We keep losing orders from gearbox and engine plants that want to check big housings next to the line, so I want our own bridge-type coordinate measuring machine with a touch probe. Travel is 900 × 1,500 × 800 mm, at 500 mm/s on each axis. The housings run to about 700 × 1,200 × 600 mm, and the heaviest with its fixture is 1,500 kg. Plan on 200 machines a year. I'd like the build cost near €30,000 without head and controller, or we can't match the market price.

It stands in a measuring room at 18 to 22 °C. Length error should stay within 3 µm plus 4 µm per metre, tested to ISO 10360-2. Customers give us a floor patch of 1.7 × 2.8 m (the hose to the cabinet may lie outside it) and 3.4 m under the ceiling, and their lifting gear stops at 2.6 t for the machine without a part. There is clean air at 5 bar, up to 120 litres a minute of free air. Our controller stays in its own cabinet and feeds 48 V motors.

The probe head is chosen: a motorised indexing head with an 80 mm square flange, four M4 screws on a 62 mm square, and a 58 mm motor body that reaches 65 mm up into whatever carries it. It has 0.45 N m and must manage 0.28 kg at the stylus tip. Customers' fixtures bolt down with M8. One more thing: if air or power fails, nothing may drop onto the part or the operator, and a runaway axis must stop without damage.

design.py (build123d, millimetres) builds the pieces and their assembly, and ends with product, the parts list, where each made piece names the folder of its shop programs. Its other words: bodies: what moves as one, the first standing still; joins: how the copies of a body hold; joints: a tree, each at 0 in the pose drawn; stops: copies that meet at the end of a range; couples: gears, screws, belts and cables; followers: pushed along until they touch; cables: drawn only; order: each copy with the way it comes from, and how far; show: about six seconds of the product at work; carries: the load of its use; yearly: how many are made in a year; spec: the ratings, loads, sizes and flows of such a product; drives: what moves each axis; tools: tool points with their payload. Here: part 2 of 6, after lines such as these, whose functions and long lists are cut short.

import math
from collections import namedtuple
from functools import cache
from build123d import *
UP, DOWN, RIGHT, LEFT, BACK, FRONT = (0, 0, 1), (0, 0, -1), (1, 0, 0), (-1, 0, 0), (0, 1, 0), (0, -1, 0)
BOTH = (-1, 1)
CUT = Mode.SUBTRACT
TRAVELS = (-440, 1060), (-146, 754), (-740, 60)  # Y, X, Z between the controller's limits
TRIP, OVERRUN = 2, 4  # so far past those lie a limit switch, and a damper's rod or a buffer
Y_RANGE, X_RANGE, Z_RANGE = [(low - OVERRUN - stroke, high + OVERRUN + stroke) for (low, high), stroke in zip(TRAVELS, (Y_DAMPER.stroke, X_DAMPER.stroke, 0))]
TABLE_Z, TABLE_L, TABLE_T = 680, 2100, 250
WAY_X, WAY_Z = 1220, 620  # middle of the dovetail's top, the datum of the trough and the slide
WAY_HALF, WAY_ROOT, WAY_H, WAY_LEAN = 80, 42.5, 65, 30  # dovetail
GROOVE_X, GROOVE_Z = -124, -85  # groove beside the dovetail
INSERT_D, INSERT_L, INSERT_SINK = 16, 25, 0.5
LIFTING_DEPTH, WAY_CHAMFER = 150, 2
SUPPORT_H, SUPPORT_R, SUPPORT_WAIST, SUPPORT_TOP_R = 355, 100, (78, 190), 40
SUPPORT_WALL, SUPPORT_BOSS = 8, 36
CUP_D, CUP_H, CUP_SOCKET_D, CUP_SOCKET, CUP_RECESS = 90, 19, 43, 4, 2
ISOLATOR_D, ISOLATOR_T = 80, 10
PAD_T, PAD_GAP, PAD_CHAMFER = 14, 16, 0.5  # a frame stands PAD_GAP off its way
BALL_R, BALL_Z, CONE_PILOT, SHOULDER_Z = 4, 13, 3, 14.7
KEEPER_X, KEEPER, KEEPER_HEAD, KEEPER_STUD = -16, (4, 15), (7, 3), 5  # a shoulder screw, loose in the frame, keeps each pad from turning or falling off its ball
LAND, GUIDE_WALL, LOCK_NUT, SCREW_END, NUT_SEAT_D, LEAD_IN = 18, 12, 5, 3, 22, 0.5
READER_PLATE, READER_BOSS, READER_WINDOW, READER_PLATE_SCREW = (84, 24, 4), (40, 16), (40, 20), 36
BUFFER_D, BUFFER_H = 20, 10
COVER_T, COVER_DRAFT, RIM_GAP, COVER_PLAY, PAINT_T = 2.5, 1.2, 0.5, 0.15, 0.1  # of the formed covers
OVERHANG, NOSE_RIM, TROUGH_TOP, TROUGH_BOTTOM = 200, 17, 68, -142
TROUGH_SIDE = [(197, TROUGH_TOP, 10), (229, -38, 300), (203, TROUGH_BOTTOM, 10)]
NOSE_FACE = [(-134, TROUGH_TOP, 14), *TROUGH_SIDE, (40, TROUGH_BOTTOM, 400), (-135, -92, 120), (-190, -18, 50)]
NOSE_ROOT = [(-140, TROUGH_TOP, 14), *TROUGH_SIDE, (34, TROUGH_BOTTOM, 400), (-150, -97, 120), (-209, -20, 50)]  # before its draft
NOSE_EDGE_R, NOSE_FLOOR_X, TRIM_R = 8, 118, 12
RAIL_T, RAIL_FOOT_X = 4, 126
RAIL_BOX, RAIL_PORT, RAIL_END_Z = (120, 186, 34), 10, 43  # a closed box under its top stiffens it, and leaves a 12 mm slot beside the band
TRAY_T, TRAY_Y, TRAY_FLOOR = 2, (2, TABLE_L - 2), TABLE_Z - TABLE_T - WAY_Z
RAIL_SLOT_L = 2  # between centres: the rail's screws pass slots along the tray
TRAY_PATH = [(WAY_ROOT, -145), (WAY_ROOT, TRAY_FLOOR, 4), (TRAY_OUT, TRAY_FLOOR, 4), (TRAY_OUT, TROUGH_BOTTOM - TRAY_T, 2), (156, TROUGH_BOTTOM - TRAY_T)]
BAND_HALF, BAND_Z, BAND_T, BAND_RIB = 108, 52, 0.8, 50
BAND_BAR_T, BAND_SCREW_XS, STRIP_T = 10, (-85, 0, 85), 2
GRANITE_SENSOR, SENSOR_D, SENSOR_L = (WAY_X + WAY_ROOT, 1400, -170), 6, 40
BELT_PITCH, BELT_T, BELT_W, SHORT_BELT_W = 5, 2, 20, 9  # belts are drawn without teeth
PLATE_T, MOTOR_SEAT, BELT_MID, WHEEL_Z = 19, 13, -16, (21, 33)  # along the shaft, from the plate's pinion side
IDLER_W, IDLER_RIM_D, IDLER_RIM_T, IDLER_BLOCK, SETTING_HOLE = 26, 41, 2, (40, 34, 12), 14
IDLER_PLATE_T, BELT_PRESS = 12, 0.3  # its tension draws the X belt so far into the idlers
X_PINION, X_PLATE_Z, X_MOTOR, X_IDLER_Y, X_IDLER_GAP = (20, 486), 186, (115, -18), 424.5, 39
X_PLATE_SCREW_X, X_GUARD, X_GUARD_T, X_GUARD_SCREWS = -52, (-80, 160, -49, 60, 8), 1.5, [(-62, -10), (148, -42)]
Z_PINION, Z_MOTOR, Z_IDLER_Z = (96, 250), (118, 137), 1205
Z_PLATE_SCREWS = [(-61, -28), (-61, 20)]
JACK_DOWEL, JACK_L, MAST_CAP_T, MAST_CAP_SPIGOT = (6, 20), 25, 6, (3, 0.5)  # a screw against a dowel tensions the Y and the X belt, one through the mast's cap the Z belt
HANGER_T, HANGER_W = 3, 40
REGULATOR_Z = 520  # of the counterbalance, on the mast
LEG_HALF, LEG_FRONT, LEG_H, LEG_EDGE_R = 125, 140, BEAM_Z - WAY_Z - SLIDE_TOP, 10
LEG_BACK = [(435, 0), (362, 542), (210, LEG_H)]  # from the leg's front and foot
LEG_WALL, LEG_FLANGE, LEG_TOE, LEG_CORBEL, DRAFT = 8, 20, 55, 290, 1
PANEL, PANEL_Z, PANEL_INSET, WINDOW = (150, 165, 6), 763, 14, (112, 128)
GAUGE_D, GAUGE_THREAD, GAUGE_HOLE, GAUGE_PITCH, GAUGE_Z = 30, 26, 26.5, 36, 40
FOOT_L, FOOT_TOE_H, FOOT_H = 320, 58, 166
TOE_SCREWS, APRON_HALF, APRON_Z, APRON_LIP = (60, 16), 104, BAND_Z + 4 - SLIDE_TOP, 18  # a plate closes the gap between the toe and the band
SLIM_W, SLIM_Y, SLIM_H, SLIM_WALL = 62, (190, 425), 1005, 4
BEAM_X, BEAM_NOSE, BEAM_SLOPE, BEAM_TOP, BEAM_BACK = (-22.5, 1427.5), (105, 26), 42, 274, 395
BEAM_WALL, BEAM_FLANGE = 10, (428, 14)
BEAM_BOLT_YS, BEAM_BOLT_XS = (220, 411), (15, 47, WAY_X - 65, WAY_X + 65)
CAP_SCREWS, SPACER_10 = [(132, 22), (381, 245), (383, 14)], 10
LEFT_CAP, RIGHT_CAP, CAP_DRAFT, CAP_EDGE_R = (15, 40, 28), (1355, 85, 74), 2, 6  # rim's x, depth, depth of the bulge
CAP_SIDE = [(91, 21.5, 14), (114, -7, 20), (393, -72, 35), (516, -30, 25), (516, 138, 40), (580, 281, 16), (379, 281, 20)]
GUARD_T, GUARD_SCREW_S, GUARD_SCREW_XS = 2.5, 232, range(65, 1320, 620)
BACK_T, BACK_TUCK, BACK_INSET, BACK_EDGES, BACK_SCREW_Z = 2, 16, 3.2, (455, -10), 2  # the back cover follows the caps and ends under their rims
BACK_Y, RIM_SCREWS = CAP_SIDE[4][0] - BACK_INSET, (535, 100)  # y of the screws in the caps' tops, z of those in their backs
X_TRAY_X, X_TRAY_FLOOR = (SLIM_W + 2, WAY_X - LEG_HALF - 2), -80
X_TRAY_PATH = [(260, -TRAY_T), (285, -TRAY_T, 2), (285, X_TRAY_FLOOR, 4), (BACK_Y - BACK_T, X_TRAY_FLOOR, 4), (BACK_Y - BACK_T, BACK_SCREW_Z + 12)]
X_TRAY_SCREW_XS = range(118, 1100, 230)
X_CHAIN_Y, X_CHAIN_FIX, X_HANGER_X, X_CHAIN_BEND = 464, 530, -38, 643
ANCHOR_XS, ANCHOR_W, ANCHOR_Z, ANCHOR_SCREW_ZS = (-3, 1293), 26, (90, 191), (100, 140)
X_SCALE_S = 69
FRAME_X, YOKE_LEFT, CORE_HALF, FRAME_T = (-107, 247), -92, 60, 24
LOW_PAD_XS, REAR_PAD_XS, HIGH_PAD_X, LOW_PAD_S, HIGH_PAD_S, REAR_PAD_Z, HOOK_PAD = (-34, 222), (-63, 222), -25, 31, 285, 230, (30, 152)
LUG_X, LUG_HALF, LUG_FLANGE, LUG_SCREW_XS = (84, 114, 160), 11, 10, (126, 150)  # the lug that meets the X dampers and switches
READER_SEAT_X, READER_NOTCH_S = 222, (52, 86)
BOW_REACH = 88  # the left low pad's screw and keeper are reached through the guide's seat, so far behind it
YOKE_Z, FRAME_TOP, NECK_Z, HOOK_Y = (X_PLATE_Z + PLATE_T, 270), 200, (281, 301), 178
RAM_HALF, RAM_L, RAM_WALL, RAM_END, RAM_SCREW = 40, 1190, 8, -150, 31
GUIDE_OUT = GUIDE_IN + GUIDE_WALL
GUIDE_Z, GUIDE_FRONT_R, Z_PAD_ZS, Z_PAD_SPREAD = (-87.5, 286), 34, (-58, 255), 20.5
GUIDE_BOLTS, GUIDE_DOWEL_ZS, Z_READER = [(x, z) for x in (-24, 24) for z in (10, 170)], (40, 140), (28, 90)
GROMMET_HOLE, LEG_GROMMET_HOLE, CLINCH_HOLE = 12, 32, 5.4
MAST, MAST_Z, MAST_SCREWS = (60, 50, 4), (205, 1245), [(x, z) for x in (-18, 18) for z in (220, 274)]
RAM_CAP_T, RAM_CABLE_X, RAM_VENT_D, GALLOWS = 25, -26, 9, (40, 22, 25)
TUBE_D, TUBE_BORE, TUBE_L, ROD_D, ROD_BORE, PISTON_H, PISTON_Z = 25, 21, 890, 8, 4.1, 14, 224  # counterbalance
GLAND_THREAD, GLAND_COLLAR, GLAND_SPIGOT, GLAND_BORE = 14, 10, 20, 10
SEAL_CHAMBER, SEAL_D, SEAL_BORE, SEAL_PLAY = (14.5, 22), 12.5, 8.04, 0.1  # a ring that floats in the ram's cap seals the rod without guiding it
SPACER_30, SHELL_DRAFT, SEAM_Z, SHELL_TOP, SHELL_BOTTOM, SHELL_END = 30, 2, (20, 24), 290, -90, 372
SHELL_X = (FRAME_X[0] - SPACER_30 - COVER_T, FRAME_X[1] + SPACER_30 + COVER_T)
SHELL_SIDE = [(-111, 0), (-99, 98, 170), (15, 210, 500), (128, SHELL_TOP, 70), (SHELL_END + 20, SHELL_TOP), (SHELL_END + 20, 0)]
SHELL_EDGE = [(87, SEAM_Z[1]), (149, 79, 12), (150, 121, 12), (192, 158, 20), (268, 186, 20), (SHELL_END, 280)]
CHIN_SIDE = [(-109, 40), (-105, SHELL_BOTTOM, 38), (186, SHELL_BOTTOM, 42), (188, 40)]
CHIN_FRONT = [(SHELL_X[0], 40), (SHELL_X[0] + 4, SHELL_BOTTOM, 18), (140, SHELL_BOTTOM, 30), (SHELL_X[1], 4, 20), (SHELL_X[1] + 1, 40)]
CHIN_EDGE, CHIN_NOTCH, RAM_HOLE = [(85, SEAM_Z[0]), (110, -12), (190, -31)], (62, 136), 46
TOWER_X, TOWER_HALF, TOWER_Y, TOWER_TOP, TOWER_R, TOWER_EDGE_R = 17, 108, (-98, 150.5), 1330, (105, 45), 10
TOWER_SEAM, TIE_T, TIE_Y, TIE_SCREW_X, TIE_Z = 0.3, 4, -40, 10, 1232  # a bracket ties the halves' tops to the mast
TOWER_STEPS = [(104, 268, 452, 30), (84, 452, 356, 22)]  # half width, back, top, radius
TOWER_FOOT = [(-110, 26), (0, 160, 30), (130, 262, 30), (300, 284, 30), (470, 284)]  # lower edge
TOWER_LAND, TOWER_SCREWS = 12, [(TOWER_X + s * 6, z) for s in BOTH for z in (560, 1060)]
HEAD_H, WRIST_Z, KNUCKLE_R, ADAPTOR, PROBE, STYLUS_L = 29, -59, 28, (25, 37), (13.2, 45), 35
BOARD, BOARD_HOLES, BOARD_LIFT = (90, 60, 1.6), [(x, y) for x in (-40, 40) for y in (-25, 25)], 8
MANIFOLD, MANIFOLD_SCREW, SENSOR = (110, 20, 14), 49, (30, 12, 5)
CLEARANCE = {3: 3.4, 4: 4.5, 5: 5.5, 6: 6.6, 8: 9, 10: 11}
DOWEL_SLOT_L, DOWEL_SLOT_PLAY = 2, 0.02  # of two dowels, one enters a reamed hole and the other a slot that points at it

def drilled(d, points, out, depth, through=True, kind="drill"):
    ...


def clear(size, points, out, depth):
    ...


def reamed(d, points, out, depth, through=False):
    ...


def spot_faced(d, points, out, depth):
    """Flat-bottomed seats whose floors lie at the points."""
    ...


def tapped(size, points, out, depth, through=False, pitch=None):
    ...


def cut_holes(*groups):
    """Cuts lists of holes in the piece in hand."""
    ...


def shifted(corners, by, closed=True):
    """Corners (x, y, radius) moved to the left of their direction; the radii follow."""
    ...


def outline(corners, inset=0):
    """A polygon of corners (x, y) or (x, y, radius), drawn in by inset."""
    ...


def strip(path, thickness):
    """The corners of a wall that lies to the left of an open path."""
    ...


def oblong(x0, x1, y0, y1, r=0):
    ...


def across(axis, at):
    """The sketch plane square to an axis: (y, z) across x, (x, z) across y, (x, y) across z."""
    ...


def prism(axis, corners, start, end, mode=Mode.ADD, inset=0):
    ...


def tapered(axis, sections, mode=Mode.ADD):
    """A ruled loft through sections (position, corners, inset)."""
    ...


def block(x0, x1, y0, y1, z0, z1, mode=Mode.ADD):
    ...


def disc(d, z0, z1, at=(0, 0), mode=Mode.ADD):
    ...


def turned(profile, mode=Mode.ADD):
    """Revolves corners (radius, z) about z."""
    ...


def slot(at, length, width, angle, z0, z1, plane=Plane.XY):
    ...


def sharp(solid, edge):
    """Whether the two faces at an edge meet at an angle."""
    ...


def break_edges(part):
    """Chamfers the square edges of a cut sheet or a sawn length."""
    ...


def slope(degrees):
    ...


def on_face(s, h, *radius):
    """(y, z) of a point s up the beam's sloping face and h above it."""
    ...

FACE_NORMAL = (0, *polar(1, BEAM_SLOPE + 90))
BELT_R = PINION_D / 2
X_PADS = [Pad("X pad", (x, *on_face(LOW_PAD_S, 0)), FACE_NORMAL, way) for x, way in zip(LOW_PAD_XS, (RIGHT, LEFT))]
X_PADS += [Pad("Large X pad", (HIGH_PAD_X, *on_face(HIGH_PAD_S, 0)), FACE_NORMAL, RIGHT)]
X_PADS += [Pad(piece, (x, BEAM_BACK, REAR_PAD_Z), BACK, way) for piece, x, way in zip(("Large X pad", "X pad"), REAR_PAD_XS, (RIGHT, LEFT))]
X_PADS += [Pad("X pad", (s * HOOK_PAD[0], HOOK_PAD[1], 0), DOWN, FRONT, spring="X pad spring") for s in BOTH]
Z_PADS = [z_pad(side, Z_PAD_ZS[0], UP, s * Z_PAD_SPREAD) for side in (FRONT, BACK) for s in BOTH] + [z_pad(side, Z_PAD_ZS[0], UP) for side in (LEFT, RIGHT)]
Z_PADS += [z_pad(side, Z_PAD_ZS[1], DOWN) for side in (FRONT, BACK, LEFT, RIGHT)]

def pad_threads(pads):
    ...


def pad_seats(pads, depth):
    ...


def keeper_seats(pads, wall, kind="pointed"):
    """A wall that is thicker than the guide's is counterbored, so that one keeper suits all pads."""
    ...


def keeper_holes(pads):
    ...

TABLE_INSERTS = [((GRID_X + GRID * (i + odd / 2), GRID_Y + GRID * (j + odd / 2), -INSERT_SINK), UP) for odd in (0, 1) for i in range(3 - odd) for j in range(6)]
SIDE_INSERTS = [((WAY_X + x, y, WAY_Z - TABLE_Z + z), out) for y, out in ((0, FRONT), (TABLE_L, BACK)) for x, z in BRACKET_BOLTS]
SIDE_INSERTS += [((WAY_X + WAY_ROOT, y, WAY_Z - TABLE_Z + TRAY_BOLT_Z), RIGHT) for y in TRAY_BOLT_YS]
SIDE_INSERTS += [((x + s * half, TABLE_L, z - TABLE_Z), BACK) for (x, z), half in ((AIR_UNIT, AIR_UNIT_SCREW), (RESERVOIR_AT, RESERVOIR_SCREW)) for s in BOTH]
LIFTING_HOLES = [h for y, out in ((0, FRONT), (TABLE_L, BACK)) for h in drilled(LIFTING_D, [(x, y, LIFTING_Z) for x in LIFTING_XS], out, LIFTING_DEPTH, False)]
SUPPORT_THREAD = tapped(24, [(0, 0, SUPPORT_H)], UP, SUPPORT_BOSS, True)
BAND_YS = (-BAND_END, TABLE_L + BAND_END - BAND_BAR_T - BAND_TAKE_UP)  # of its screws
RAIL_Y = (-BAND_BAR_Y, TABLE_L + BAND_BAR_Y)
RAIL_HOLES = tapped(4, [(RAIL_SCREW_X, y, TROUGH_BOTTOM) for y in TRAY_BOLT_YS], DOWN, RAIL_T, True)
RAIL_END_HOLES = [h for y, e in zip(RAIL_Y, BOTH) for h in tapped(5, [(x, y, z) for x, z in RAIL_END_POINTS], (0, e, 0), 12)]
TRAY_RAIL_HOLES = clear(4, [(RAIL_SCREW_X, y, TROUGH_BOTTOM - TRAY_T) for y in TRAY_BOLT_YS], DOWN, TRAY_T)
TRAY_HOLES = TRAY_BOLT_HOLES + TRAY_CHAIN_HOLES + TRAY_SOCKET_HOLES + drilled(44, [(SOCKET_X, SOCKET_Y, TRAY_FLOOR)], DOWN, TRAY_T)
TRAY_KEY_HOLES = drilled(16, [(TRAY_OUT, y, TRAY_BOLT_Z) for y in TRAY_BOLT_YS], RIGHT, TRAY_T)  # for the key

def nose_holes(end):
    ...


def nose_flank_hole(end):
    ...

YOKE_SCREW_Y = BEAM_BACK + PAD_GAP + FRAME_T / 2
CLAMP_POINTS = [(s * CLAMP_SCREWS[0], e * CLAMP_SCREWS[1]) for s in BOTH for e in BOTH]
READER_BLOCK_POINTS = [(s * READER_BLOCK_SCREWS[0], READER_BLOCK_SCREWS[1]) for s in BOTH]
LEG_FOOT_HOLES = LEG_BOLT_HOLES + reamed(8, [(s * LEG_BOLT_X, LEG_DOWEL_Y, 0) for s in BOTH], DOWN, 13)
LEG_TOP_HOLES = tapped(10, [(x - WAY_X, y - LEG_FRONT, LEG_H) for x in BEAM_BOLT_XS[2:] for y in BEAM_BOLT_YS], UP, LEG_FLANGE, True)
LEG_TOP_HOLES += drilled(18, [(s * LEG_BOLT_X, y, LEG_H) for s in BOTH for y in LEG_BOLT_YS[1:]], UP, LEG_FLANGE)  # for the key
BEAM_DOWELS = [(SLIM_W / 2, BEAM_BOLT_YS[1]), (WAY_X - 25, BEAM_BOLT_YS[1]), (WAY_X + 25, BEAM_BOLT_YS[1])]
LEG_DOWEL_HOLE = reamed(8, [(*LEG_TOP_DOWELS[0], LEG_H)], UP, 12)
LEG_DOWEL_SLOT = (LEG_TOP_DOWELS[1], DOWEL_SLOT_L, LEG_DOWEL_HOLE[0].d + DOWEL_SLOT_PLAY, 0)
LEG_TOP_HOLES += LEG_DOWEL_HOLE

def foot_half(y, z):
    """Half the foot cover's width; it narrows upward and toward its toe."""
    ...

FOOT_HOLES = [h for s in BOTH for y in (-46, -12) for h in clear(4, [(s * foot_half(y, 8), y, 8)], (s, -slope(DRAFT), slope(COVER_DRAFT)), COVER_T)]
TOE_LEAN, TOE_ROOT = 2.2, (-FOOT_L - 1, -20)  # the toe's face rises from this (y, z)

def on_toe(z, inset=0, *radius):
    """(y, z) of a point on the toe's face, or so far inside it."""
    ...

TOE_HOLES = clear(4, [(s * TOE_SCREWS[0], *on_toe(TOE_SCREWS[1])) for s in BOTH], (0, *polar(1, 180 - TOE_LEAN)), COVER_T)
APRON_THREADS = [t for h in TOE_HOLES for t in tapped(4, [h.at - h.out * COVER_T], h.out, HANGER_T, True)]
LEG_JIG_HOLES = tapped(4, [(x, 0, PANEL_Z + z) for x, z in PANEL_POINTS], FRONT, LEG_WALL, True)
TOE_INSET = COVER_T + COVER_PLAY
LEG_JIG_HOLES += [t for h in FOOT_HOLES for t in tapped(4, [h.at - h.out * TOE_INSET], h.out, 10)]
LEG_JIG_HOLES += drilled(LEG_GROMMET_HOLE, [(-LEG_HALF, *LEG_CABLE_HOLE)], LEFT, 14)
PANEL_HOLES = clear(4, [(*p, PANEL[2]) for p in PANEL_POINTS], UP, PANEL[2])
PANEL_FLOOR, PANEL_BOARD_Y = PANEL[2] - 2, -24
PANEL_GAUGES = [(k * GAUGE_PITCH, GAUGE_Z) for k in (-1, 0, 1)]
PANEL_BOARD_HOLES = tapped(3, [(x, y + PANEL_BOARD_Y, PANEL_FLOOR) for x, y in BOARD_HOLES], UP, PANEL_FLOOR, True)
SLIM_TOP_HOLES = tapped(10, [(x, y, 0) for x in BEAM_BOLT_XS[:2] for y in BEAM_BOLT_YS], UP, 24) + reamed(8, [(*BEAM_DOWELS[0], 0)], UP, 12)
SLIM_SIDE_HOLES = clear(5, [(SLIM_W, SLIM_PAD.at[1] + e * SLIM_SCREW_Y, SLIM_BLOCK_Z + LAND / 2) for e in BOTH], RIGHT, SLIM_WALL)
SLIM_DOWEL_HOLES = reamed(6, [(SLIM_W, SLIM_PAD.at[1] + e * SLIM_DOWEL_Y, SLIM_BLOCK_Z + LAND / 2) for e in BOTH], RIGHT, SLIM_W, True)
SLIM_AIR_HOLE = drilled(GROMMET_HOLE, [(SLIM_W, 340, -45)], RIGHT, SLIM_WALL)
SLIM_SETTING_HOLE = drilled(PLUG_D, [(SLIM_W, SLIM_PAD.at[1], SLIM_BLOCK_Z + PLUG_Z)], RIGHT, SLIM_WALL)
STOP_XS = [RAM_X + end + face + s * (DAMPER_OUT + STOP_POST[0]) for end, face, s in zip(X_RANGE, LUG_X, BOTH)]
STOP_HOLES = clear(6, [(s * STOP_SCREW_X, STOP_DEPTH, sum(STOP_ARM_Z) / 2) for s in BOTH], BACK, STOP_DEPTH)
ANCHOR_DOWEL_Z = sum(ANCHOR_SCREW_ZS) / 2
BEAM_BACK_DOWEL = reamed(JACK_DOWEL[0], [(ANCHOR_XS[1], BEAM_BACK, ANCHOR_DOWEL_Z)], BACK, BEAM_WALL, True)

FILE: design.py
X_BELT_Z, X_BELT_Y = X_PLATE_Z + BELT_MID, X_IDLER_Y - BELT_R - BELT_T + BELT_PRESS
BEAM_BOLT_HOLES = [h for y, t in zip(BEAM_BOLT_YS, (BEAM_WALL, BEAM_FLANGE[1])) for h in clear(10, [(x, y, 0) for x in BEAM_BOLT_XS], DOWN, t)]
BEAM_UNDER_HOLES = BEAM_BOLT_HOLES + reamed(8, [(x, y, 0) for x, y in BEAM_DOWELS], DOWN, BEAM_FLANGE[1], True)
BEAM_UNDER_HOLES += tapped(4, [(x, X_TRAY_PATH[0][0] + 9, 0) for x in X_TRAY_SCREW_XS], DOWN, BEAM_WALL, True)
KEY_HOLE_D = 20  # for the key that reaches the front bolts
KEY_HOLE_Z = BEAM_NOSE[1] + (BEAM_BOLT_YS[0] + KEY_HOLE_D / 2 - BEAM_NOSE[0]) * slope(BEAM_SLOPE)
BEAM_KEY_HOLES = drilled(KEY_HOLE_D, [(x, BEAM_BOLT_YS[0], KEY_HOLE_Z) for x in BEAM_BOLT_XS], UP, 34, False, "spot")
BEAM_JIG_HOLES = tapped(4, [(x, *on_face(GUARD_SCREW_S, 0)) for x in GUARD_SCREW_XS], FACE_NORMAL, BEAM_WALL, True)
BEAM_JIG_HOLES += tapped(6, [(x, BEAM_BACK, z) for x in ANCHOR_XS for z in ANCHOR_SCREW_ZS], BACK, BEAM_WALL, True)
BEAM_JIG_HOLES += tapped(6, [(x + h.at.X, BEAM_BACK, h.at.Z) for x in STOP_XS for h in STOP_HOLES], BACK, BEAM_WALL, True) + BEAM_BACK_DOWEL
BEAM_JIG_HOLES += [h for x, out in zip(BEAM_X, (LEFT, RIGHT)) for h in tapped(4, [(x, *p) for p in CAP_SCREWS], out, 10)]
GUARD_HOLES = clear(4, [(x, *on_face(GUARD_SCREW_S, GUARD_T)) for x in GUARD_SCREW_XS], FACE_NORMAL, GUARD_T)
X_TRAY_TOP_HOLES = clear(4, [(x, X_TRAY_PATH[0][0] + 9, -TRAY_T) for x in X_TRAY_SCREW_XS], DOWN, TRAY_T)
BACK_KNEE, BACK_CORNER = shifted(CAP_SIDE, BACK_INSET)[4:6]
BACK_PATH = [(BACK_EDGES[0], BACK_CORNER[1]), BACK_CORNER, (*BACK_KNEE[:2], BACK_CORNER[2]), (BACK_Y, BACK_EDGES[1])]
BACK_X = (LEFT_CAP[0] - BACK_TUCK, RIGHT_CAP[0] + BACK_TUCK)
BACK_HOLES = clear(4, [(x, BACK_Y, BACK_SCREW_Z) for x in X_TRAY_SCREW_XS], BACK, BACK_T)
X_TRAY_BACK_HOLES = drilled(CLINCH_HOLE, [h.at - h.out * BACK_T for h in BACK_HOLES], BACK, TRAY_T)


def rim_holes(d, x, inset, wall):
    """Where a cap's rim is screwed to the back cover."""
    return drilled(d, [(x, RIM_SCREWS[0], CAP_SIDE[5][1] - inset)], UP, wall) + drilled(d, [(x, CAP_SIDE[4][0] - inset, RIM_SCREWS[1])], BACK, wall)


BACK_END_HOLES = [h for s, x in zip(BOTH, BACK_X) for h in rim_holes(CLINCH_HOLE, x - s * BACK_TUCK / 2, BACK_INSET, BACK_T)]
X_TRAY_CHAIN_HOLES = clear(4, [(X_CHAIN_FIX, X_CHAIN_Y + s * 12, X_TRAY_FLOOR) for s in BOTH], DOWN, TRAY_T)
ANCHOR_BASE = X_BELT_Y - BEAM_BACK
ANCHOR_THREADS = tapped(4, [(e, ANCHOR_BASE, X_BELT_Z + s) for s, e in CLAMP_POINTS], BACK, ANCHOR_BASE, True)
ANCHOR_JACK = tapped(5, [(ANCHOR_W / 2, ANCHOR_BASE / 2, ANCHOR_DOWEL_Z)], RIGHT, 10, True)


def cap_holes(side, cap):
    return clear(4, [(side * cap[1], *p) for p in CAP_SCREWS], (side, 0, 0), COVER_T)


def cap_rim_holes(side):
    return rim_holes(CLEARANCE[4], side * BACK_TUCK / 2, BACK_TUCK / 2 * slope(CAP_DRAFT), COVER_T)


# ---------------------------------------------------------------- holes of the carriage and the ram
SHELL_SIDES = [Plane((x, 0, SEAM_Z[1]), BACK, (s * math.cos(math.radians(SHELL_DRAFT)), 0, math.sin(math.radians(SHELL_DRAFT)))) for s, x in zip(BOTH, SHELL_X)]
SHELL_HOLES = [h for s, side in zip(BOTH, SHELL_SIDES) for y, z in (on_face(112, 49), on_face(HIGH_PAD_S - 25, 28))
               for h in clear(4, [(side.origin.X - s * (z - SEAM_Z[1]) * slope(SHELL_DRAFT), y, z + 1)], side.z_dir, COVER_T)]
FRAME_DOWEL_HOLE = reamed(6, [(0, GUIDE_OUT, GUIDE_DOWEL_ZS[0])], FRONT, 10)
FRAME_DOWEL_SLOT = ((0, GUIDE_DOWEL_ZS[1]), DOWEL_SLOT_L, FRAME_DOWEL_HOLE[0].d + DOWEL_SLOT_PLAY, 90)
FRAME_SEAT_HOLES = tapped(8, [(x, GUIDE_OUT, z) for x, z in GUIDE_BOLTS], FRONT, 19, True) + FRAME_DOWEL_HOLE
FRAME_PAD_SEATS = [h for pad, wall in zip(X_PADS, [BOW_REACH] + [FRAME_T + 1] * 6) for h in pad_seats([pad], wall - LAND) + keeper_seats([pad], wall, "spot")]
FRAME_PAD_THREADS, FRAME_KEEPER_HOLES = pad_threads(X_PADS), keeper_holes(X_PADS)
FRAME_CLAMP_HOLES = clear(6, [(x, *on_face(s, PAD_GAP + FRAME_T)) for x in (-85, 170) for s in (LOW_PAD_S, 250)], FACE_NORMAL, FRAME_T)  # hold it on the mill
FRAME_YOKE_HOLES = tapped(6, [(x, YOKE_SCREW_Y, YOKE_Z[0]) for x in (X_PLATE_SCREW_X, *LUG_SCREW_XS)], DOWN, 14)
FRAME_JIG_HOLES = tapped(4, [(READER_SEAT_X, *on_face(X_SCALE_S + s, h)) for s, h in READER_BLOCK_POINTS], RIGHT, 10)
FRAME_JIG_HOLES += [t for h in SHELL_HOLES for t in tapped(4, [h.at - h.out * (COVER_T + SPACER_30)], h.out, 10)]
GUIDE_PAD_THREADS = pad_threads(Z_PADS)
GUIDE_BOLT_HOLES = clear(8, [(x, GUIDE_OUT, z) for x, z in GUIDE_BOLTS], BACK, GUIDE_WALL)
GUIDE_BOARD, GUIDE_MANIFOLDS = (12, 22), ((-20, 150), (45, 148))  # (y, z) on the right side
CHIN_SCREWS = [(s * (GUIDE_OUT - GUIDE_WALL / 2), y) for s in BOTH for y in (-24, 40)]
Z_BUFFER = (-GUIDE_OUT + GUIDE_WALL / 2, 20)
GUIDE_HOLES = GUIDE_PAD_THREADS + keeper_holes(Z_PADS) + GUIDE_BOLT_HOLES + reamed(6, [(0, GUIDE_OUT, z) for z in GUIDE_DOWEL_ZS], BACK, GUIDE_WALL, True)
GUIDE_HOLES += drilled(15, [(x, -GUIDE_OUT, z) for x, z in GUIDE_BOLTS], FRONT, GUIDE_WALL)  # for the key
GUIDE_HOLES += tapped(6, [(x, GUIDE_OUT, z) for x, z in MAST_SCREWS], BACK, GUIDE_WALL, True)
GUIDE_HOLES += tapped(6, [(GUIDE_OUT, Z_PINION[0] + y, Z_PINION[1] + z) for y, z in Z_PLATE_SCREWS], RIGHT, GUIDE_WALL, True)
GUIDE_HOLES += tapped(4, [(-GUIDE_OUT, Z_READER[0], Z_READER[1] + e * READER_PLATE_SCREW) for e in BOTH], LEFT, GUIDE_WALL, True)
GUIDE_HOLES += tapped(3, [(GUIDE_OUT, GUIDE_BOARD[0] + y, GUIDE_BOARD[1] + x) for x, y in BOARD_HOLES], RIGHT, GUIDE_WALL, True)
GUIDE_HOLES += tapped(4, [(GUIDE_OUT, y, z + e * MANIFOLD_SCREW) for y, z in GUIDE_MANIFOLDS for e in BOTH], RIGHT, GUIDE_WALL, True)
GUIDE_SLOT, GUIDE_SLOT_SIZE = (12, 148), (80, 14)  # for the air lines
GUIDE_END_HOLES = tapped(4, [(*p, GUIDE_Z[0]) for p in CHIN_SCREWS], DOWN, 10) + tapped(6, [(*Z_BUFFER, GUIDE_Z[1])], UP, 12)
CHIN_HOLES = clear(4, [(*p, SHELL_BOTTOM) for p in CHIN_SCREWS], DOWN, COVER_T)
MAST_BACK = GUIDE_OUT + MAST[1]
CAP_Z = RAM_END + RAM_L  # underside of the ram's cap
GALLOWS_Z = CAP_Z + Z_RANGE[1] + RAM_CAP_T + BUFFER_H
GALLOWS_POINTS = [(s * 12, GALLOWS_Z + GALLOWS[2] / 2) for s in BOTH]
Z_SWITCH_ZS = [CAP_Z + TRAVELS[2][0] - TRIP, CAP_Z + RAM_CAP_T + TRAVELS[2][1] + TRIP]  # the edges of the ram's cap trip them
MAST_SCREW_HOLES = clear(6, [(x, GUIDE_OUT, z) for x, z in MAST_SCREWS + GALLOWS_POINTS], FRONT, MAST[2])
MAST_HOLES = MAST_SCREW_HOLES + drilled(12, [(x, MAST_BACK, z) for x, z in MAST_SCREWS + GALLOWS_POINTS], BACK, MAST[2])
MAST_HOLES += drilled(KEEPER_HEAD[0] + 2, [(0, GUIDE_OUT, Z_PAD_ZS[1] - KEEPER_X)], FRONT, MAST[2])  # for the keeper's head
MAST_HOLES += drilled(25, [(0, GUIDE_OUT, Z_PAD_ZS[1])], FRONT, MAST[2]) + drilled(25, [(0, MAST_BACK, Z_PAD_ZS[1])], BACK, MAST[2])  # for a socket on the pad's nut
MAST_HOLES += tapped(8, [(0, GUIDE_OUT, z) for z in Z_SWITCH_ZS], FRONT, MAST[2], True, 1) + drilled(GROMMET_HOLE, [(0, MAST_BACK, z) for z in Z_SWITCH_ZS], BACK, MAST[2])
MAST_HOLES += tapped(4, [(x, MAST_BACK, z) for x, z in TOWER_SCREWS], BACK, MAST[2], True)
MAST_HOLES += drilled(SETTING_HOLE, [(MAST[0] / 2, Z_PINION[0], Z_IDLER_Z)], RIGHT, MAST[2])  # oversize: the idler is set to tension the belt
MAST_CAP_HOLE = clear(5, [(MAST[0] / 2 - MAST[2] - IDLER_BLOCK[2] / 2, Z_PINION[0], MAST_CAP_T)], UP, MAST_CAP_T + MAST_CAP_SPIGOT[0])
REGULATOR_HOLES = tapped(4, [(-MAST[0] / 2, GUIDE_OUT + MAST[1] / 2, REGULATOR_Z + e * 24) for e in BOTH], LEFT, MAST[2], True)
TIE_TOP = TOWER_TOP - COVER_T - COVER_PLAY - TIE_SCREW_X * slope(COVER_DRAFT) - SPACER_10
TIE_PATH = [(GUIDE_OUT, TIE_Z - 12), (GUIDE_OUT, TIE_TOP, 2 * TIE_T), (TIE_Y - 12, TIE_TOP)]
TIE_HOLES = clear(4, [(x, GUIDE_OUT - TIE_T, TIE_Z) for x in (5, 21)], FRONT, TIE_T)
TIE_THREADS = tapped(4, [(TOWER_X + s * TIE_SCREW_X, TIE_Y, TIE_TOP) for s in BOTH], UP, TIE_T, True)
MAST_HOLES += REGULATOR_HOLES + tapped(4, [h.at - h.out * TIE_T for h in TIE_HOLES], FRONT, MAST[2], True)
RAM_POINTS = [(s * RAM_SCREW, e * RAM_SCREW) for s in BOTH for e in BOTH]
RAM_HOLES = tapped(4, [(*p, 0) for p in RAM_POINTS], DOWN, 12) + tapped(6, [(*p, RAM_L) for p in RAM_POINTS], UP, 14)
Z_BELT_X, Z_BELT_Y = GUIDE_OUT + BELT_MID, Z_PINION[0] - BELT_R - BELT_T
RAM_CAP_SCREWS = clear(6, [(*p, RAM_CAP_T) for p in RAM_POINTS], UP, RAM_CAP_T)
RAM_CAP_HOLES = RAM_CAP_SCREWS + drilled(GLAND_BORE, [(0, 0, RAM_CAP_T)], UP, RAM_CAP_T) + drilled(9, [(RAM_CABLE_X, 0, RAM_CAP_T)], UP, RAM_CAP_T)
RAM_CAP_HOLES += drilled(RAM_VENT_D, [(-RAM_CABLE_X, 0, RAM_CAP_T)], UP, RAM_CAP_T)  # lets the air that passes the balance piston out of the ram
RAM_CAP_CHAMBER, RAM_CAP_THREAD = spot_faced(SEAL_CHAMBER[0], [(0, 0, SEAL_CHAMBER[1])], DOWN, SEAL_CHAMBER[1]), tapped(16, [(0, 0, 0)], DOWN, GLAND_THREAD + 2.5, pitch=1.5)
RAM_CAP_CLAMP_HOLES = tapped(4, [(Z_BELT_X + s, Z_BELT_Y, RAM_CAP_T / 2 + e) for s, e in CLAMP_POINTS], BACK, 10)
ROD_TOP = GALLOWS_Z + GALLOWS[2] - 6
GALLOWS_HOLES = clear(5, [(0, 0, 0)], DOWN, GALLOWS[2]) + drilled(8.5, [(0, 0, 0)], DOWN, ROD_TOP - GALLOWS_Z, False, "spot") + tapped(6, [(0, 24, 0)], DOWN, 12)
GALLOWS_END_HOLES = tapped(6, [(x, GUIDE_OUT, z - GALLOWS_Z) for x, z in GALLOWS_POINTS], BACK, 16)
ROD_L = ROD_TOP - PISTON_Z - PISTON_H
ROD_PORT = 20  # the air leaves the hollow rod this far above the piston


def tower_holes(side):
    return clear(4, [(x - TOWER_X, TOWER_Y[1], z) for x, z in TOWER_SCREWS if (x - TOWER_X) * side > 0], BACK, COVER_T) + clear(4, [(side * TIE_SCREW_X, TIE_Y, TOWER_TOP)], UP, COVER_T)


# ================================================================ table and supports
def make_granite():
    """Black granite with the dovetail way along its right side; origin at the top's front left corner."""
    top = WAY_Z - TABLE_Z
    way = [(WAY_ROOT, TRAY_FLOOR), (WAY_ROOT, -WAY_H), (WAY_HALF, 0), (-WAY_HALF, 0), (-WAY_ROOT, -WAY_H), (-WAY_ROOT, GROOVE_Z), (GROOVE_X, GROOVE_Z), (GROOVE_X, -top)]
    with BuildPart() as part:
        prism("y", [(0, 0), (0, -TABLE_T), *[(WAY_X + x, top + z) for x, z in way]], 0, TABLE_L)
        chamfer([e for e in part.edges() if e.center().X < 1 or e.center().Z > -1], 3)
        chamfer([e for e in part.edges() if abs(e.center().X - WAY_X) < WAY_HALF + 1 and top - WAY_H < e.center().Z < top + 1], WAY_CHAMFER)
        cut_holes(LIFTING_HOLES)
        cut_holes(*[drilled(INSERT_D + 0.1, [p], out, INSERT_L, False) for p, out in TABLE_INSERTS + SIDE_INSERTS], drilled(SENSOR_D + 0.1, [GRANITE_SENSOR], RIGHT, SENSOR_L, False))
    return part.part


INSERT_GROOVES, INSERT_GROOVE = (-9, -18), (2, 0.8)  # they key the resin


@cache
def make_insert():
    with BuildPart() as part:
        disc(INSERT_D, -INSERT_L, 0)
        chamfer(part.edges().filter_by(GeomType.CIRCLE), 0.5)
        for z in INSERT_GROOVES:
            turned(oblong(INSERT_D / 2 - INSERT_GROOVE[1], INSERT_D, z, z + INSERT_GROOVE[0]), CUT)
        cut_holes(tapped(8, [(0, 0, 0)], UP, INSERT_L, True))
    return part.part


def bell(inset, bottom, top):
    """The support's swelling cone, drawn in by inset."""
    with BuildPart() as part:
        with BuildSketch(Plane.XZ):
            with BuildLine():
                ThreePointArc((SUPPORT_R - inset, 0), (SUPPORT_WAIST[0] - inset, SUPPORT_WAIST[1]), (SUPPORT_TOP_R - inset, SUPPORT_H))
                Polyline((SUPPORT_TOP_R - inset, SUPPORT_H), (SUPPORT_TOP_R - inset - 1, SUPPORT_H + 10), (0, SUPPORT_H + 10), (0, -40), (SUPPORT_R - inset - 2, -40), (SUPPORT_R - inset, 0))
            make_face()
        revolve(axis=Axis.Z)
        block(-SUPPORT_R - 1, SUPPORT_R + 1, -SUPPORT_R - 1, SUPPORT_R + 1, bottom, top, Mode.INTERSECT)
        if inset:
            fillet(part.edges().sort_by(Axis.Z)[-1], 10)
    return part.part


@cache
def make_support():
    hollow, body = bell(SUPPORT_WALL, -1, SUPPORT_H - SUPPORT_BOSS), bell(0, 0, SUPPORT_H)
    with BuildPart() as part:
        add(body)
        add(hollow, mode=CUT)
        cut_holes(SUPPORT_THREAD)
    return part.part


@cache
def make_isolator_cup():
    with BuildPart() as part:
        disc(CUP_D, 0, CUP_H)
        chamfer(part.edges().filter_by(GeomType.CIRCLE), 1)
        disc(CUP_SOCKET_D, 0, CUP_SOCKET, mode=CUT)
        disc(ISOLATOR_D + 2, CUP_H - CUP_RECESS, CUP_H, mode=CUT)
    return part.part


@cache
def make_isolator():
    with BuildPart() as part:
        disc(ISOLATOR_D, 0, ISOLATOR_T)
    return part.part


# ================================================================ trough of the Y drive
def nose_skin(end, inset, past=0):
    """The solid form of the front (-1) or rear (1) nose; y = 0 on the granite's end."""
    root = [(a[0] + (a[0] - b[0]) * past / OVERHANG, a[1] + (a[1] - b[1]) * past / OVERHANG, a[2]) for a, b in zip(NOSE_ROOT, NOSE_FACE)]
    with BuildPart() as part:
        tapered("y", [(-end * past, root, inset - (OVERHANG + past) * slope(COVER_DRAFT)), (end * (OVERHANG - inset), NOSE_FACE, inset)])
        fillet(part.faces().sort_by(Axis((0, 0, 0), (0, end, 0)))[-1].edges(), NOSE_EDGE_R - inset)
    return part.part


NOSE_CUTS = [(-1, NOSE_FLOOR_X, TROUGH_BOTTOM), (1, GROOVE_X, TROUGH_TOP)]  # from below and from above, each square to the wall opposite


def nose_opening(end, x):
    """Plan of what is trimmed away for the rail and the band, from x to the right."""
    return [(x, -end * 30), (x, end * (OVERHANG - NOSE_RIM), TRIM_R), (250, end * (OVERHANG - NOSE_RIM)), (250, -end * 30)]


def nose(end):
    outer, inner = nose_skin(end, 0), nose_skin(end, COVER_T, 1)
    with BuildPart() as part:
        add(outer)
        add(inner, mode=CUT)
        for sense, x, z in NOSE_CUTS:
            lean = Vector(0, -end * slope(COVER_DRAFT), sense)
            extrude(Pos(lean * 10) * (across("z", z) * outline(nose_opening(end, x))), abs(z - TROUGH_SIDE[1][1]) + 10.1, dir=-lean, mode=CUT)
        block(-300, 300, -RIM_GAP, RIM_GAP, -200, 200, CUT)
        cut_holes(nose_holes(end), nose_flank_hole(end))
    return part.part


def make_front_nose():
    return nose(-1)


def make_rear_nose():
    return nose(1)


RAIL_WALL = strip([(RAIL_BOX[0], TROUGH_TOP), *TROUGH_SIDE, (RAIL_FOOT_X, TROUGH_BOTTOM)], -RAIL_T)[1:-1]
RAIL_SECTION = [(RAIL_BOX[0], TROUGH_TOP, 5), *RAIL_WALL, (RAIL_BOX[1], TROUGH_TOP - RAIL_T, 2), (*RAIL_BOX[1:], 2), (RAIL_BOX[0], RAIL_BOX[2], 2)]
RAIL_ROOM = oblong(RAIL_BOX[0] + RAIL_PORT, RAIL_BOX[1] - RAIL_PORT, RAIL_BOX[2] + RAIL_T, TROUGH_TOP - RAIL_T, 4)

def make_trough_rail():
    with BuildPart() as part:
        prism("y", RAIL_SECTION, *RAIL_Y)
        prism("y", RAIL_ROOM, *RAIL_Y, CUT)
        break_edges(part)
        cut_holes(RAIL_HOLES, RAIL_END_HOLES)
    return part.part


def make_y_chain_tray():
    with BuildPart() as part:
        prism("y", strip(TRAY_PATH, TRAY_T), *TRAY_Y)
        cut_holes(TRAY_KEY_HOLES)
        break_edges(part)
        cut_holes(TRAY_HOLES)
        for h in TRAY_RAIL_HOLES:
            slot((h.at.X, h.at.Y), RAIL_SLOT_L, h.d, 90, h.at.Z, h.at.Z + h.depth)
    return part.part


def make_way_cover():
    """A ribbed band, stretched from nose to nose, that threads through the slide."""
    with BuildPart() as part:
        block(-BAND_HALF, BAND_HALF, BAND_YS[0] - BAND_BAR_T / 2, BAND_YS[1] + BAND_BAR_T / 2, 0, BAND_T)
        with Locations(*[(0, y, BAND_T) for y in range(BAND_RIB - OVERHANG, TABLE_L + OVERHANG, BAND_RIB)]):
            Box(2 * BAND_HALF, 3, BAND_T)
        cut_holes(clear(4, [(x, y, BAND_T) for x in BAND_SCREW_XS for y in BAND_YS], UP, BAND_T))
    return part.part


# ================================================================ legs and beam
def leg_form(inset, bottom, top):
    """The wide leg's upright form: a straight front, a curved back, sides with draft."""
    back = LEG_BACK[0][0] + 20
    with BuildPart() as part:
        with BuildSketch(Plane.YZ):
            with BuildLine():
                curve = [(y - inset * 1.03, z) for y, z in LEG_BACK]
                ThreePointArc(*curve)
                Polyline(curve[-1], (inset, LEG_H), (inset, 0), curve[0])
            make_face()
        extrude(amount=LEG_HALF + 1, both=True)
        narrow = LEG_HALF - back * slope(DRAFT)
        prism("z", [(-LEG_HALF, 0), (LEG_HALF, 0), (narrow, back), (-narrow, back)], bottom, top, Mode.INTERSECT, inset)
        fillet([e for e in part.edges() if e.length > LEG_H / 2], LEG_EDGE_R if not inset else 6)
    return part.part


LEG_FOOT_OPENING, LEG_TOP_OPENING = oblong(-78, 78, 35, 390, 25), oblong(-40, 40, 40, 170, 25)  # core holes


def leg_room():
    """The core of the wide leg, with the openings by which it is held."""
    room = leg_form(LEG_WALL, LEG_FLANGE, LEG_H - LEG_FLANGE)
    with BuildPart() as part:
        add(room)
        fillet([e for end in (0, -1) for e in part.faces().sort_by(Axis.Z)[end].edges()], 3)
        prism("z", LEG_FOOT_OPENING, -40, LEG_FLANGE + 1)
        prism("z", LEG_TOP_OPENING, LEG_H - LEG_FLANGE - 1, LEG_H + 40)
        prism("y", oblong(-WINDOW[0] / 2, WINDOW[0] / 2, PANEL_Z - WINDOW[1] / 2, PANEL_Z + WINDOW[1] / 2, 8), -20, LEG_WALL + 1)
    return part.part


def foot_section(y, z0, z1, inset):
    return [(s * (foot_half(y, z) - inset), z) for s, z in ((-1, z0), (1, z0), (1, z1), (-1, z1))]


def leg_flanges():
    """The toe that is bolted to the slide and the corbel under the beam's flange."""
    with BuildPart() as part:
        tapered("y", [(-LEG_TOE, foot_section(-LEG_TOE, 0, LEG_FLANGE - 1.5, TOE_INSET), 0), (LEG_EDGE_R, foot_section(LEG_EDGE_R, 0, LEG_FLANGE, TOE_INSET), 0)])
        tapered("y", [(180, oblong(-100, 100, LEG_H - LEG_FLANGE - 2, LEG_H), 0), (LEG_CORBEL, oblong(-98, 98, LEG_H - LEG_FLANGE, LEG_H), 0)])
    return part.part


TOE_SEAT = (-18, LEG_FLANGE - 4)  # the toe is milled flat up to this y, at this z


def make_wide_leg():
    body, flanges, room = leg_form(0, 0, LEG_H), leg_flanges(), leg_room()
    with BuildPart() as part:
        add([body, flanges])
        add(room, mode=CUT)
        block(-LEG_HALF, LEG_HALF, -LEG_TOE, TOE_SEAT[0], TOE_SEAT[1], LEG_FLANGE + 1, CUT)
        slot(*LEG_DOWEL_SLOT, LEG_H - LEG_DOWEL_HOLE[0].depth, LEG_H)
        cut_holes(LEG_FOOT_HOLES, LEG_TOP_HOLES, LEG_JIG_HOLES)
    return part.part


def foot_skin(inset, past=0):
    rise = (FOOT_H - FOOT_TOE_H) / FOOT_L
    side = [(20, TOE_ROOT[1]), TOE_ROOT, on_toe(FOOT_TOE_H, 0, 8), (20, FOOT_H + 20 * rise)]
    with BuildPart() as part:
        prism("x", side, -200, 200, inset=inset)
        tapered("y", [(y, foot_section(y, -40, 200, inset), 0) for y in (-FOOT_L - 10, 30)], Mode.INTERSECT)
        fillet([e for e in part.edges() if abs(e.center().X) > 100 and e.center().Z > 0 and e.center().Y < 0], 6 - inset)
        prism("x", [(-400, -past), (3 * past, -past), (past / 2, 300), (-400, 300)], -200, 200, Mode.INTERSECT)
    return part.part


def make_foot_cover():
    outer, inner = foot_skin(0), foot_skin(COVER_T, 1)
    with BuildPart() as part:
        add(outer)
        add(inner, mode=CUT)
        block(-200, 200, -400, -RIM_GAP, RIM_GAP, 300, Mode.INTERSECT)
        cut_holes(FOOT_HOLES, TOE_HOLES)
    return part.part


APRON_PATH = [on_toe(TOE_SCREWS[1] + 12, COVER_T), on_toe(APRON_Z + HANGER_T, COVER_T, HANGER_T), (TOE_ROOT[0] - APRON_LIP, APRON_Z + HANGER_T)]


def make_toe_apron():
    with BuildPart() as part:
        prism("x", strip(APRON_PATH, HANGER_T), -APRON_HALF, APRON_HALF)
        cut_holes(APRON_THREADS)
    return part.part


PANEL_OUTLINE = oblong(-PANEL[0] / 2, PANEL[0] / 2, -PANEL[1] / 2, PANEL[1] / 2, 5)
PANEL_FIELD = oblong(PANEL_INSET - PANEL[0] / 2, PANEL[0] / 2 - PANEL_INSET, PANEL_INSET - PANEL[1] / 2, PANEL[1] / 2 - PANEL_INSET, 7)


def make_leg_panel():
    """A framed lid over the window in the wide leg, with three gauges and the bridge's board behind it."""
    with BuildPart() as part:
        prism("z", PANEL_OUTLINE, 0, PANEL[2])
        prism("z", PANEL_FIELD, PANEL_FLOOR, PANEL[2], CUT)
        for p in PANEL_GAUGES:
            disc(GAUGE_HOLE, 0, PANEL[2], p, CUT)
        cut_holes(PANEL_HOLES, PANEL_BOARD_HOLES)
    return part.part


SLIM_OUTSIDE = oblong(0, SLIM_W, *SLIM_Y, 6)
SLIM_ROOMS = [oblong(SLIM_WALL, SLIM_W - SLIM_WALL, y0, y1, 4) for y0, y1 in ((SLIM_Y[0] + SLIM_WALL, BEAM_BOLT_YS[0] - 10), (BEAM_BOLT_YS[0] + 10, BEAM_BOLT_YS[1] - 10))]


def make_slim_leg():
    with BuildPart() as part:
        prism("z", SLIM_OUTSIDE, -SLIM_H, 0)
        for room in SLIM_ROOMS:
            prism("z", room, -SLIM_H, 0, CUT)
        break_edges(part)
        cut_holes(SLIM_TOP_HOLES, SLIM_SIDE_HOLES, SLIM_DOWEL_HOLES, SLIM_AIR_HOLE, SLIM_SETTING_HOLE)
    return part.part


BEAM_RIDGE = BEAM_NOSE[0] + (BEAM_TOP - BEAM_NOSE[1]) / slope(BEAM_SLOPE)
BEAM_OUTSIDE = [(BEAM_NOSE[0], 14, 4), (BEAM_NOSE[0] + 12, 0, 4), (BEAM_FLANGE[0], 0, 1), (*BEAM_FLANGE, 1), (BEAM_BACK, BEAM_FLANGE[1], 3), (BEAM_BACK, BEAM_TOP, 3), (BEAM_RIDGE, BEAM_TOP, 3), (*BEAM_NOSE, 3)]
BEAM_ROOM = [(145, BEAM_WALL, 6), (368, BEAM_WALL, 6), (BEAM_BACK - BEAM_WALL, 28, 6), (BEAM_BACK - BEAM_WALL, 228, 6), on_face(332, -BEAM_WALL, 6), on_face(45, -BEAM_WALL, 6)]


def lead_in(end, out, point, normal):
    """The plane of a chamfer between a way, given by a point and its normal, and the end face that lies at end and looks out."""
    out, normal = Vector(out), Vector(normal)
    return Plane(Vector(point) + out * (end * sum(out) - LEAD_IN), z_dir=out + normal)


BEAM_LEAD_INS = [lead_in(BEAM_X[0], LEFT, *way) for way in (((0, 0, 0), DOWN), ((0, *BEAM_NOSE), FACE_NORMAL))]


def make_beam():
    """The hollow triangular extrusion; its sloping face, back and underside are the X ways."""
    with BuildPart() as part:
        prism("x", BEAM_OUTSIDE, *BEAM_X)
        for plane in BEAM_LEAD_INS:
            split(bisect_by=plane, keep=Keep.BOTTOM)
        prism("x", BEAM_ROOM, *BEAM_X, CUT)
        cut_holes(BEAM_UNDER_HOLES, BEAM_KEY_HOLES, BEAM_JIG_HOLES)
    return part.part


GUARD_SECTION = strip([on_face(242, 0), on_face(218, 0, 6), on_face(150, 30, 70), on_face(100, 30, 22), on_face(88, 16)], -GUARD_T)
GUARD_X = (LEFT_CAP[0] + RIM_GAP, RIGHT_CAP[0] - RIM_GAP)


def make_scale_guard():
    with BuildPart() as part:
        prism("x", GUARD_SECTION, *GUARD_X)
        cut_holes(GUARD_HOLES)
    return part.part


CAP_BULGE = [on_face(74, -8, 16), on_face(97, 34, 26), on_face(152, 34, 70), on_face(236, -3, 16), on_face(200, -30, 16), on_face(110, -40, 16)]


def cap_skin(side, cap, inset, past=0):
    """The solid form of the left (-1) or right (1) cap; x = 0 at its rim."""
    _, depth, bulge = cap
    with BuildPart() as part:
        for corners, reach, edge in ((CAP_SIDE, depth, CAP_EDGE_R), (CAP_BULGE, bulge, 11)):
            with BuildPart() as lobe:
                tapered("x", [(-side * past, corners, inset - past * slope(CAP_DRAFT)), (side * (reach - inset), corners, inset + (reach - inset) * slope(CAP_DRAFT))])
                fillet(lobe.faces().sort_by(Axis((0, 0, 0), (side, 0, 0)))[-1].edges(), edge - inset)
    return part.part


CAP_NOTCH = (LEFT_CAP[0] + 2, SLIM_Y[0] - 3, SLIM_Y[1] + 3)  # where the slim leg passes the left cap: depth from the rim, and from y to y


def end_cap(side, cap):
    outer, inner = cap_skin(side, cap, 0), cap_skin(side, cap, COVER_T, 1)
    with BuildPart() as part:
        add(outer)
        add(inner, mode=CUT)
        if side < 0:
            block(-CAP_NOTCH[0], 1, *CAP_NOTCH[1:], -100, 0, CUT)
        cut_holes(cap_holes(side, cap), cap_rim_holes(side))
    return part.part


def make_left_cap():
    return end_cap(-1, LEFT_CAP)


def make_right_cap():
    return end_cap(1, RIGHT_CAP)


def make_x_chain_tray():
    with BuildPart() as part:
        prism("x", strip(X_TRAY_PATH, TRAY_T), *X_TRAY_X)
        break_edges(part)
        cut_holes(X_TRAY_TOP_HOLES, X_TRAY_BACK_HOLES, X_TRAY_CHAIN_HOLES)
    return part.part


def make_back_cover():
    with BuildPart() as part:
        prism("x", strip(BACK_PATH, -BACK_T), *BACK_X)
        break_edges(part)
        cut_holes(BACK_HOLES, BACK_END_HOLES)
    return part.part


# ================================================================ carriage covers
def tower_skin(side, inset, past=0, land_draft=0):
    """The solid form of the tower's left (-1) or right (1) half with its two steps; x = 0 on the seam, from which all walls draw in."""
    x, (front, back), lean, seam = TOWER_HALF, TOWER_Y, slope(COVER_DRAFT), -past - inset
    plan = [(seam, front + seam * lean), (x, front + x * lean, TOWER_R[0]), (x, back - (x - TOWER_LAND) * lean, TOWER_R[1]), (TOWER_LAND, back), (seam, back + (TOWER_LAND - seam) * slope(land_draft))]
    with BuildPart() as part:
        prism("z", plan, 0, TOWER_TOP + 1, inset=inset)
        prism("y", [(-20, 0), (200, 0), (200, TOWER_TOP - inset - 200 * lean), (-20, TOWER_TOP - inset + 20 * lean)], -200, 200, Mode.INTERSECT)
        fillet([e for e in part.faces().sort_by(Axis.Z)[-1].edges() if e.center().X > 0.1 - past], TOWER_EDGE_R - inset)
        for half, rear, top, radius in TOWER_STEPS:
            with BuildPart() as step:
                tapered("x", [(at, oblong(back - TOWER_R[1] - 20, rear - inset - at * lean, 0, top - inset - at * lean), 0) for at in (-past, half - inset)])
                fillet([e for e in step.edges() if e.center().Z > 1 and e.center().Y > back and e.center().X > 1], radius - inset)
        prism("y", [(-20, 0), (200, 10), (200, TOWER_TOP + 1), (-20, TOWER_TOP + 1)], -200, 500, Mode.INTERSECT)
        if side < 0:
            mirror(about=Plane.YZ, mode=Mode.REPLACE)
    return part.part


def tower_half(side):
    outer, inner = tower_skin(side, 0), tower_skin(side, COVER_T, 1)
    with BuildPart() as part:
        add(outer)
        add(inner, mode=CUT)
        prism("x", [*TOWER_FOOT, (TOWER_FOOT[-1][0], TOWER_TOP + 1), (TOWER_FOOT[0][0], TOWER_TOP + 1)], -200, 200, Mode.INTERSECT)
        block(-TOWER_SEAM / 2, TOWER_SEAM / 2, -200, 500, 0, TOWER_TOP + 1, CUT)
        cut_holes(tower_holes(side))
    return part.part


def make_left_tower():
    return tower_half(-1)


def make_right_tower():
    return tower_half(1)


def shell_skin(inset):
    lean = SHELL_TOP * slope(SHELL_DRAFT)
    sides = [(SHELL_X[0] - SEAM_Z[1] * slope(SHELL_DRAFT), 0), (SHELL_X[1] + SEAM_Z[1] * slope(SHELL_DRAFT), 0)]
    sides += [(sides[1][0] - lean * 1.1, SHELL_TOP * 1.1), (sides[0][0] + lean * 1.1, SHELL_TOP * 1.1)]
    with BuildPart() as part:
        prism("x", SHELL_SIDE, -200, 300, inset=inset)
        prism("y", sides, -200, 500, Mode.INTERSECT, inset)
        fillet([e for e in part.edges() if e.bounding_box().size.X < 20 and e.center().Z > 10 and e.center().Y < SHELL_END], 9 - inset)
    return part.part


TOWER_GAP = 2
# The notch through which the tower and its steps rise is open to the back, so the shell comes off to the front.
TOWER_OPENING = [(TOWER_X + s * (TOWER_HALF + TOWER_GAP), *rest) for s, *rest in ((1, SHELL_END + 40), *[(s, TOWER_Y[0] - TOWER_GAP, TOWER_R[0] + TOWER_GAP) for s in (1, -1)], (-1, SHELL_END + 40))]


def make_upper_shell():
    outer, inner = shell_skin(0), shell_skin(COVER_T)
    with BuildPart() as part:
        add(outer)
        add(inner, mode=CUT)
        prism("x", [(-200, SEAM_Z[1]), *SHELL_EDGE, (SHELL_END, 300), (-200, 300)], -200, 300, Mode.INTERSECT)
        prism("z", TOWER_OPENING, 0, 300, CUT)
        cut_holes(SHELL_HOLES)
    return part.part


def chin_skin(inset):
    with BuildPart() as part:
        prism("x", CHIN_SIDE, -200, 300, inset=inset)
        prism("y", CHIN_FRONT, -200, 300, Mode.INTERSECT, inset)
        fillet([e for e in part.edges() if e.bounding_box().size.Z > 1 and SHELL_BOTTOM < e.center().Z < 39 and sharp(part.part, e)], 14 - inset)
    return part.part


CHIN_CORNER = [(CHIN_NOTCH[0], 220), (*CHIN_NOTCH, TRIM_R), (300, CHIN_NOTCH[1]), (300, 220)]  # passes the wide leg
RAM_OPENING = oblong(-RAM_HOLE, RAM_HOLE, -RAM_HOLE, RAM_HOLE, TRIM_R)


def make_lower_shell():
    outer, inner = chin_skin(0), chin_skin(COVER_T)
    with BuildPart() as part:
        add(outer)
        add(inner, mode=CUT)
        prism("x", [(-200, SEAM_Z[0]), *CHIN_EDGE, (CHIN_EDGE[-1][0], -100), (-200, -100)], -200, 300, Mode.INTERSECT)
        prism("z", CHIN_CORNER, -100, 40, CUT)
        prism("z", RAM_OPENING, -100, -80, CUT)
        cut_holes(CHIN_HOLES)
    return part.part


# ================================================================ ram and probe head
RAM_OUTSIDE = oblong(-RAM_HALF, RAM_HALF, -RAM_HALF, RAM_HALF, 2)
RAM_ROOM = oblong(RAM_WALL - RAM_HALF, RAM_HALF - RAM_WALL, RAM_WALL - RAM_HALF, RAM_HALF - RAM_WALL, 20)

RAM_LEAD_INS = [lead_in(0, DOWN, Vector(side) * RAM_HALF, side) for side in (FRONT, BACK, LEFT, RIGHT)]


def make_ram():
    with BuildPart() as part:
        prism("z", RAM_OUTSIDE, 0, RAM_L)
        for plane in RAM_LEAD_INS:
            split(bisect_by=plane, keep=Keep.BOTTOM)
        prism("z", RAM_ROOM, 0, RAM_L, CUT)
        cut_holes(RAM_HOLES)
    return part.part


HEAD_SCREW_Z = -12


def make_head_body():
    """The fixed part of the indexing head: an 80 mm square flange, and its motors inside the ram."""
    with BuildPart() as part:
        prism("z", oblong(-RAM_HALF, RAM_HALF, -RAM_HALF, RAM_HALF, 4), -HEAD_H, 0)
        chamfer(part.faces().sort_by(Axis.Z)[0].edges(), 3)
        disc(58, 0, 65)
        with Locations((0, 2 - RAM_HALF, -HEAD_H / 2)):
            Sphere(3.5)  # the probe's lamp
        disc(30.1, -HEAD_H, -HEAD_H + 15, mode=CUT)
        cut_holes(clear(4, [(*p, 0) for p in RAM_POINTS], UP, HEAD_H), spot_faced(8, [(*p, HEAD_SCREW_Z) for p in RAM_POINTS], DOWN, HEAD_H))
    return part.part


def make_head_swivel():
    """The ball-shaped fork that turns about the ram's axis; origin on the wrist's axis."""
    top = -WRIST_Z - HEAD_H
    with BuildPart() as part:
        Sphere(KNUCKLE_R)
        disc(42, 15, top - 0.1)
        disc(30, top - 1, top + 14.9)
        block(-13, 13, -30, 30, -30, 25.5, CUT)
        Cylinder(5.05, 40, rotation=(0, 90, 0), mode=CUT)
    return part.part


def make_head_wrist():
    with BuildPart() as part:
        Sphere(25)
        block(-12.9, 12.9, -30, 30, -30, 30, Mode.INTERSECT)
        Cylinder(5, 39.8, rotation=(0, 90, 0))
        disc(ADAPTOR[0], -KNUCKLE_R - 1, 0)
        disc(12, -KNUCKLE_R - 1, -KNUCKLE_R + 5, mode=CUT)
    return part.part


def make_probe_adaptor():
    r = ADAPTOR[0] / 2
    with BuildPart() as part:
        turned([(0, 6), (6, 6), (6, 0), (r, 0), (r, -17), (PROBE[0] / 2, -ADAPTOR[1]), (0, -ADAPTOR[1])])
        disc(8, -ADAPTOR[1], 7 - ADAPTOR[1], mode=CUT)  # M8 probe mount
    return part.part


def make_probe():
    r = PROBE[0] / 2
    with BuildPart() as part:
        turned([(0, 5), (4, 5), (4, 0), (r, 0), (r, -19), (r - 0.5, -19.5), (r, -20), (r, 5 - PROBE[1]), (2.5, -PROBE[1]), (0, -PROBE[1])])
        disc(2, -PROBE[1], 4.5 - PROBE[1], mode=CUT)  # M2 stylus thread
    return part.part


def make_stylus():
    with BuildPart() as part:
        turned([(0, 3), (1, 3), (1, 0), (1.5, 0), (1.5, -6), (0.75, -8), (0.75, 2 - STYLUS_L), (0, 2 - STYLUS_L)])
        with Locations((0, 0, 2 - STYLUS_L)):
            Sphere(2)
    return part.part


# ================================================================ air bearings
CONE_Z = BALL_Z - BALL_R * math.sqrt(2)


GROOVE_TIP = 0.02  # the flat that the cutter leaves


def pad_outline(size):
    return oblong(-size.length / 2, size.length / 2, -size.width / 2, size.width / 2, 6)
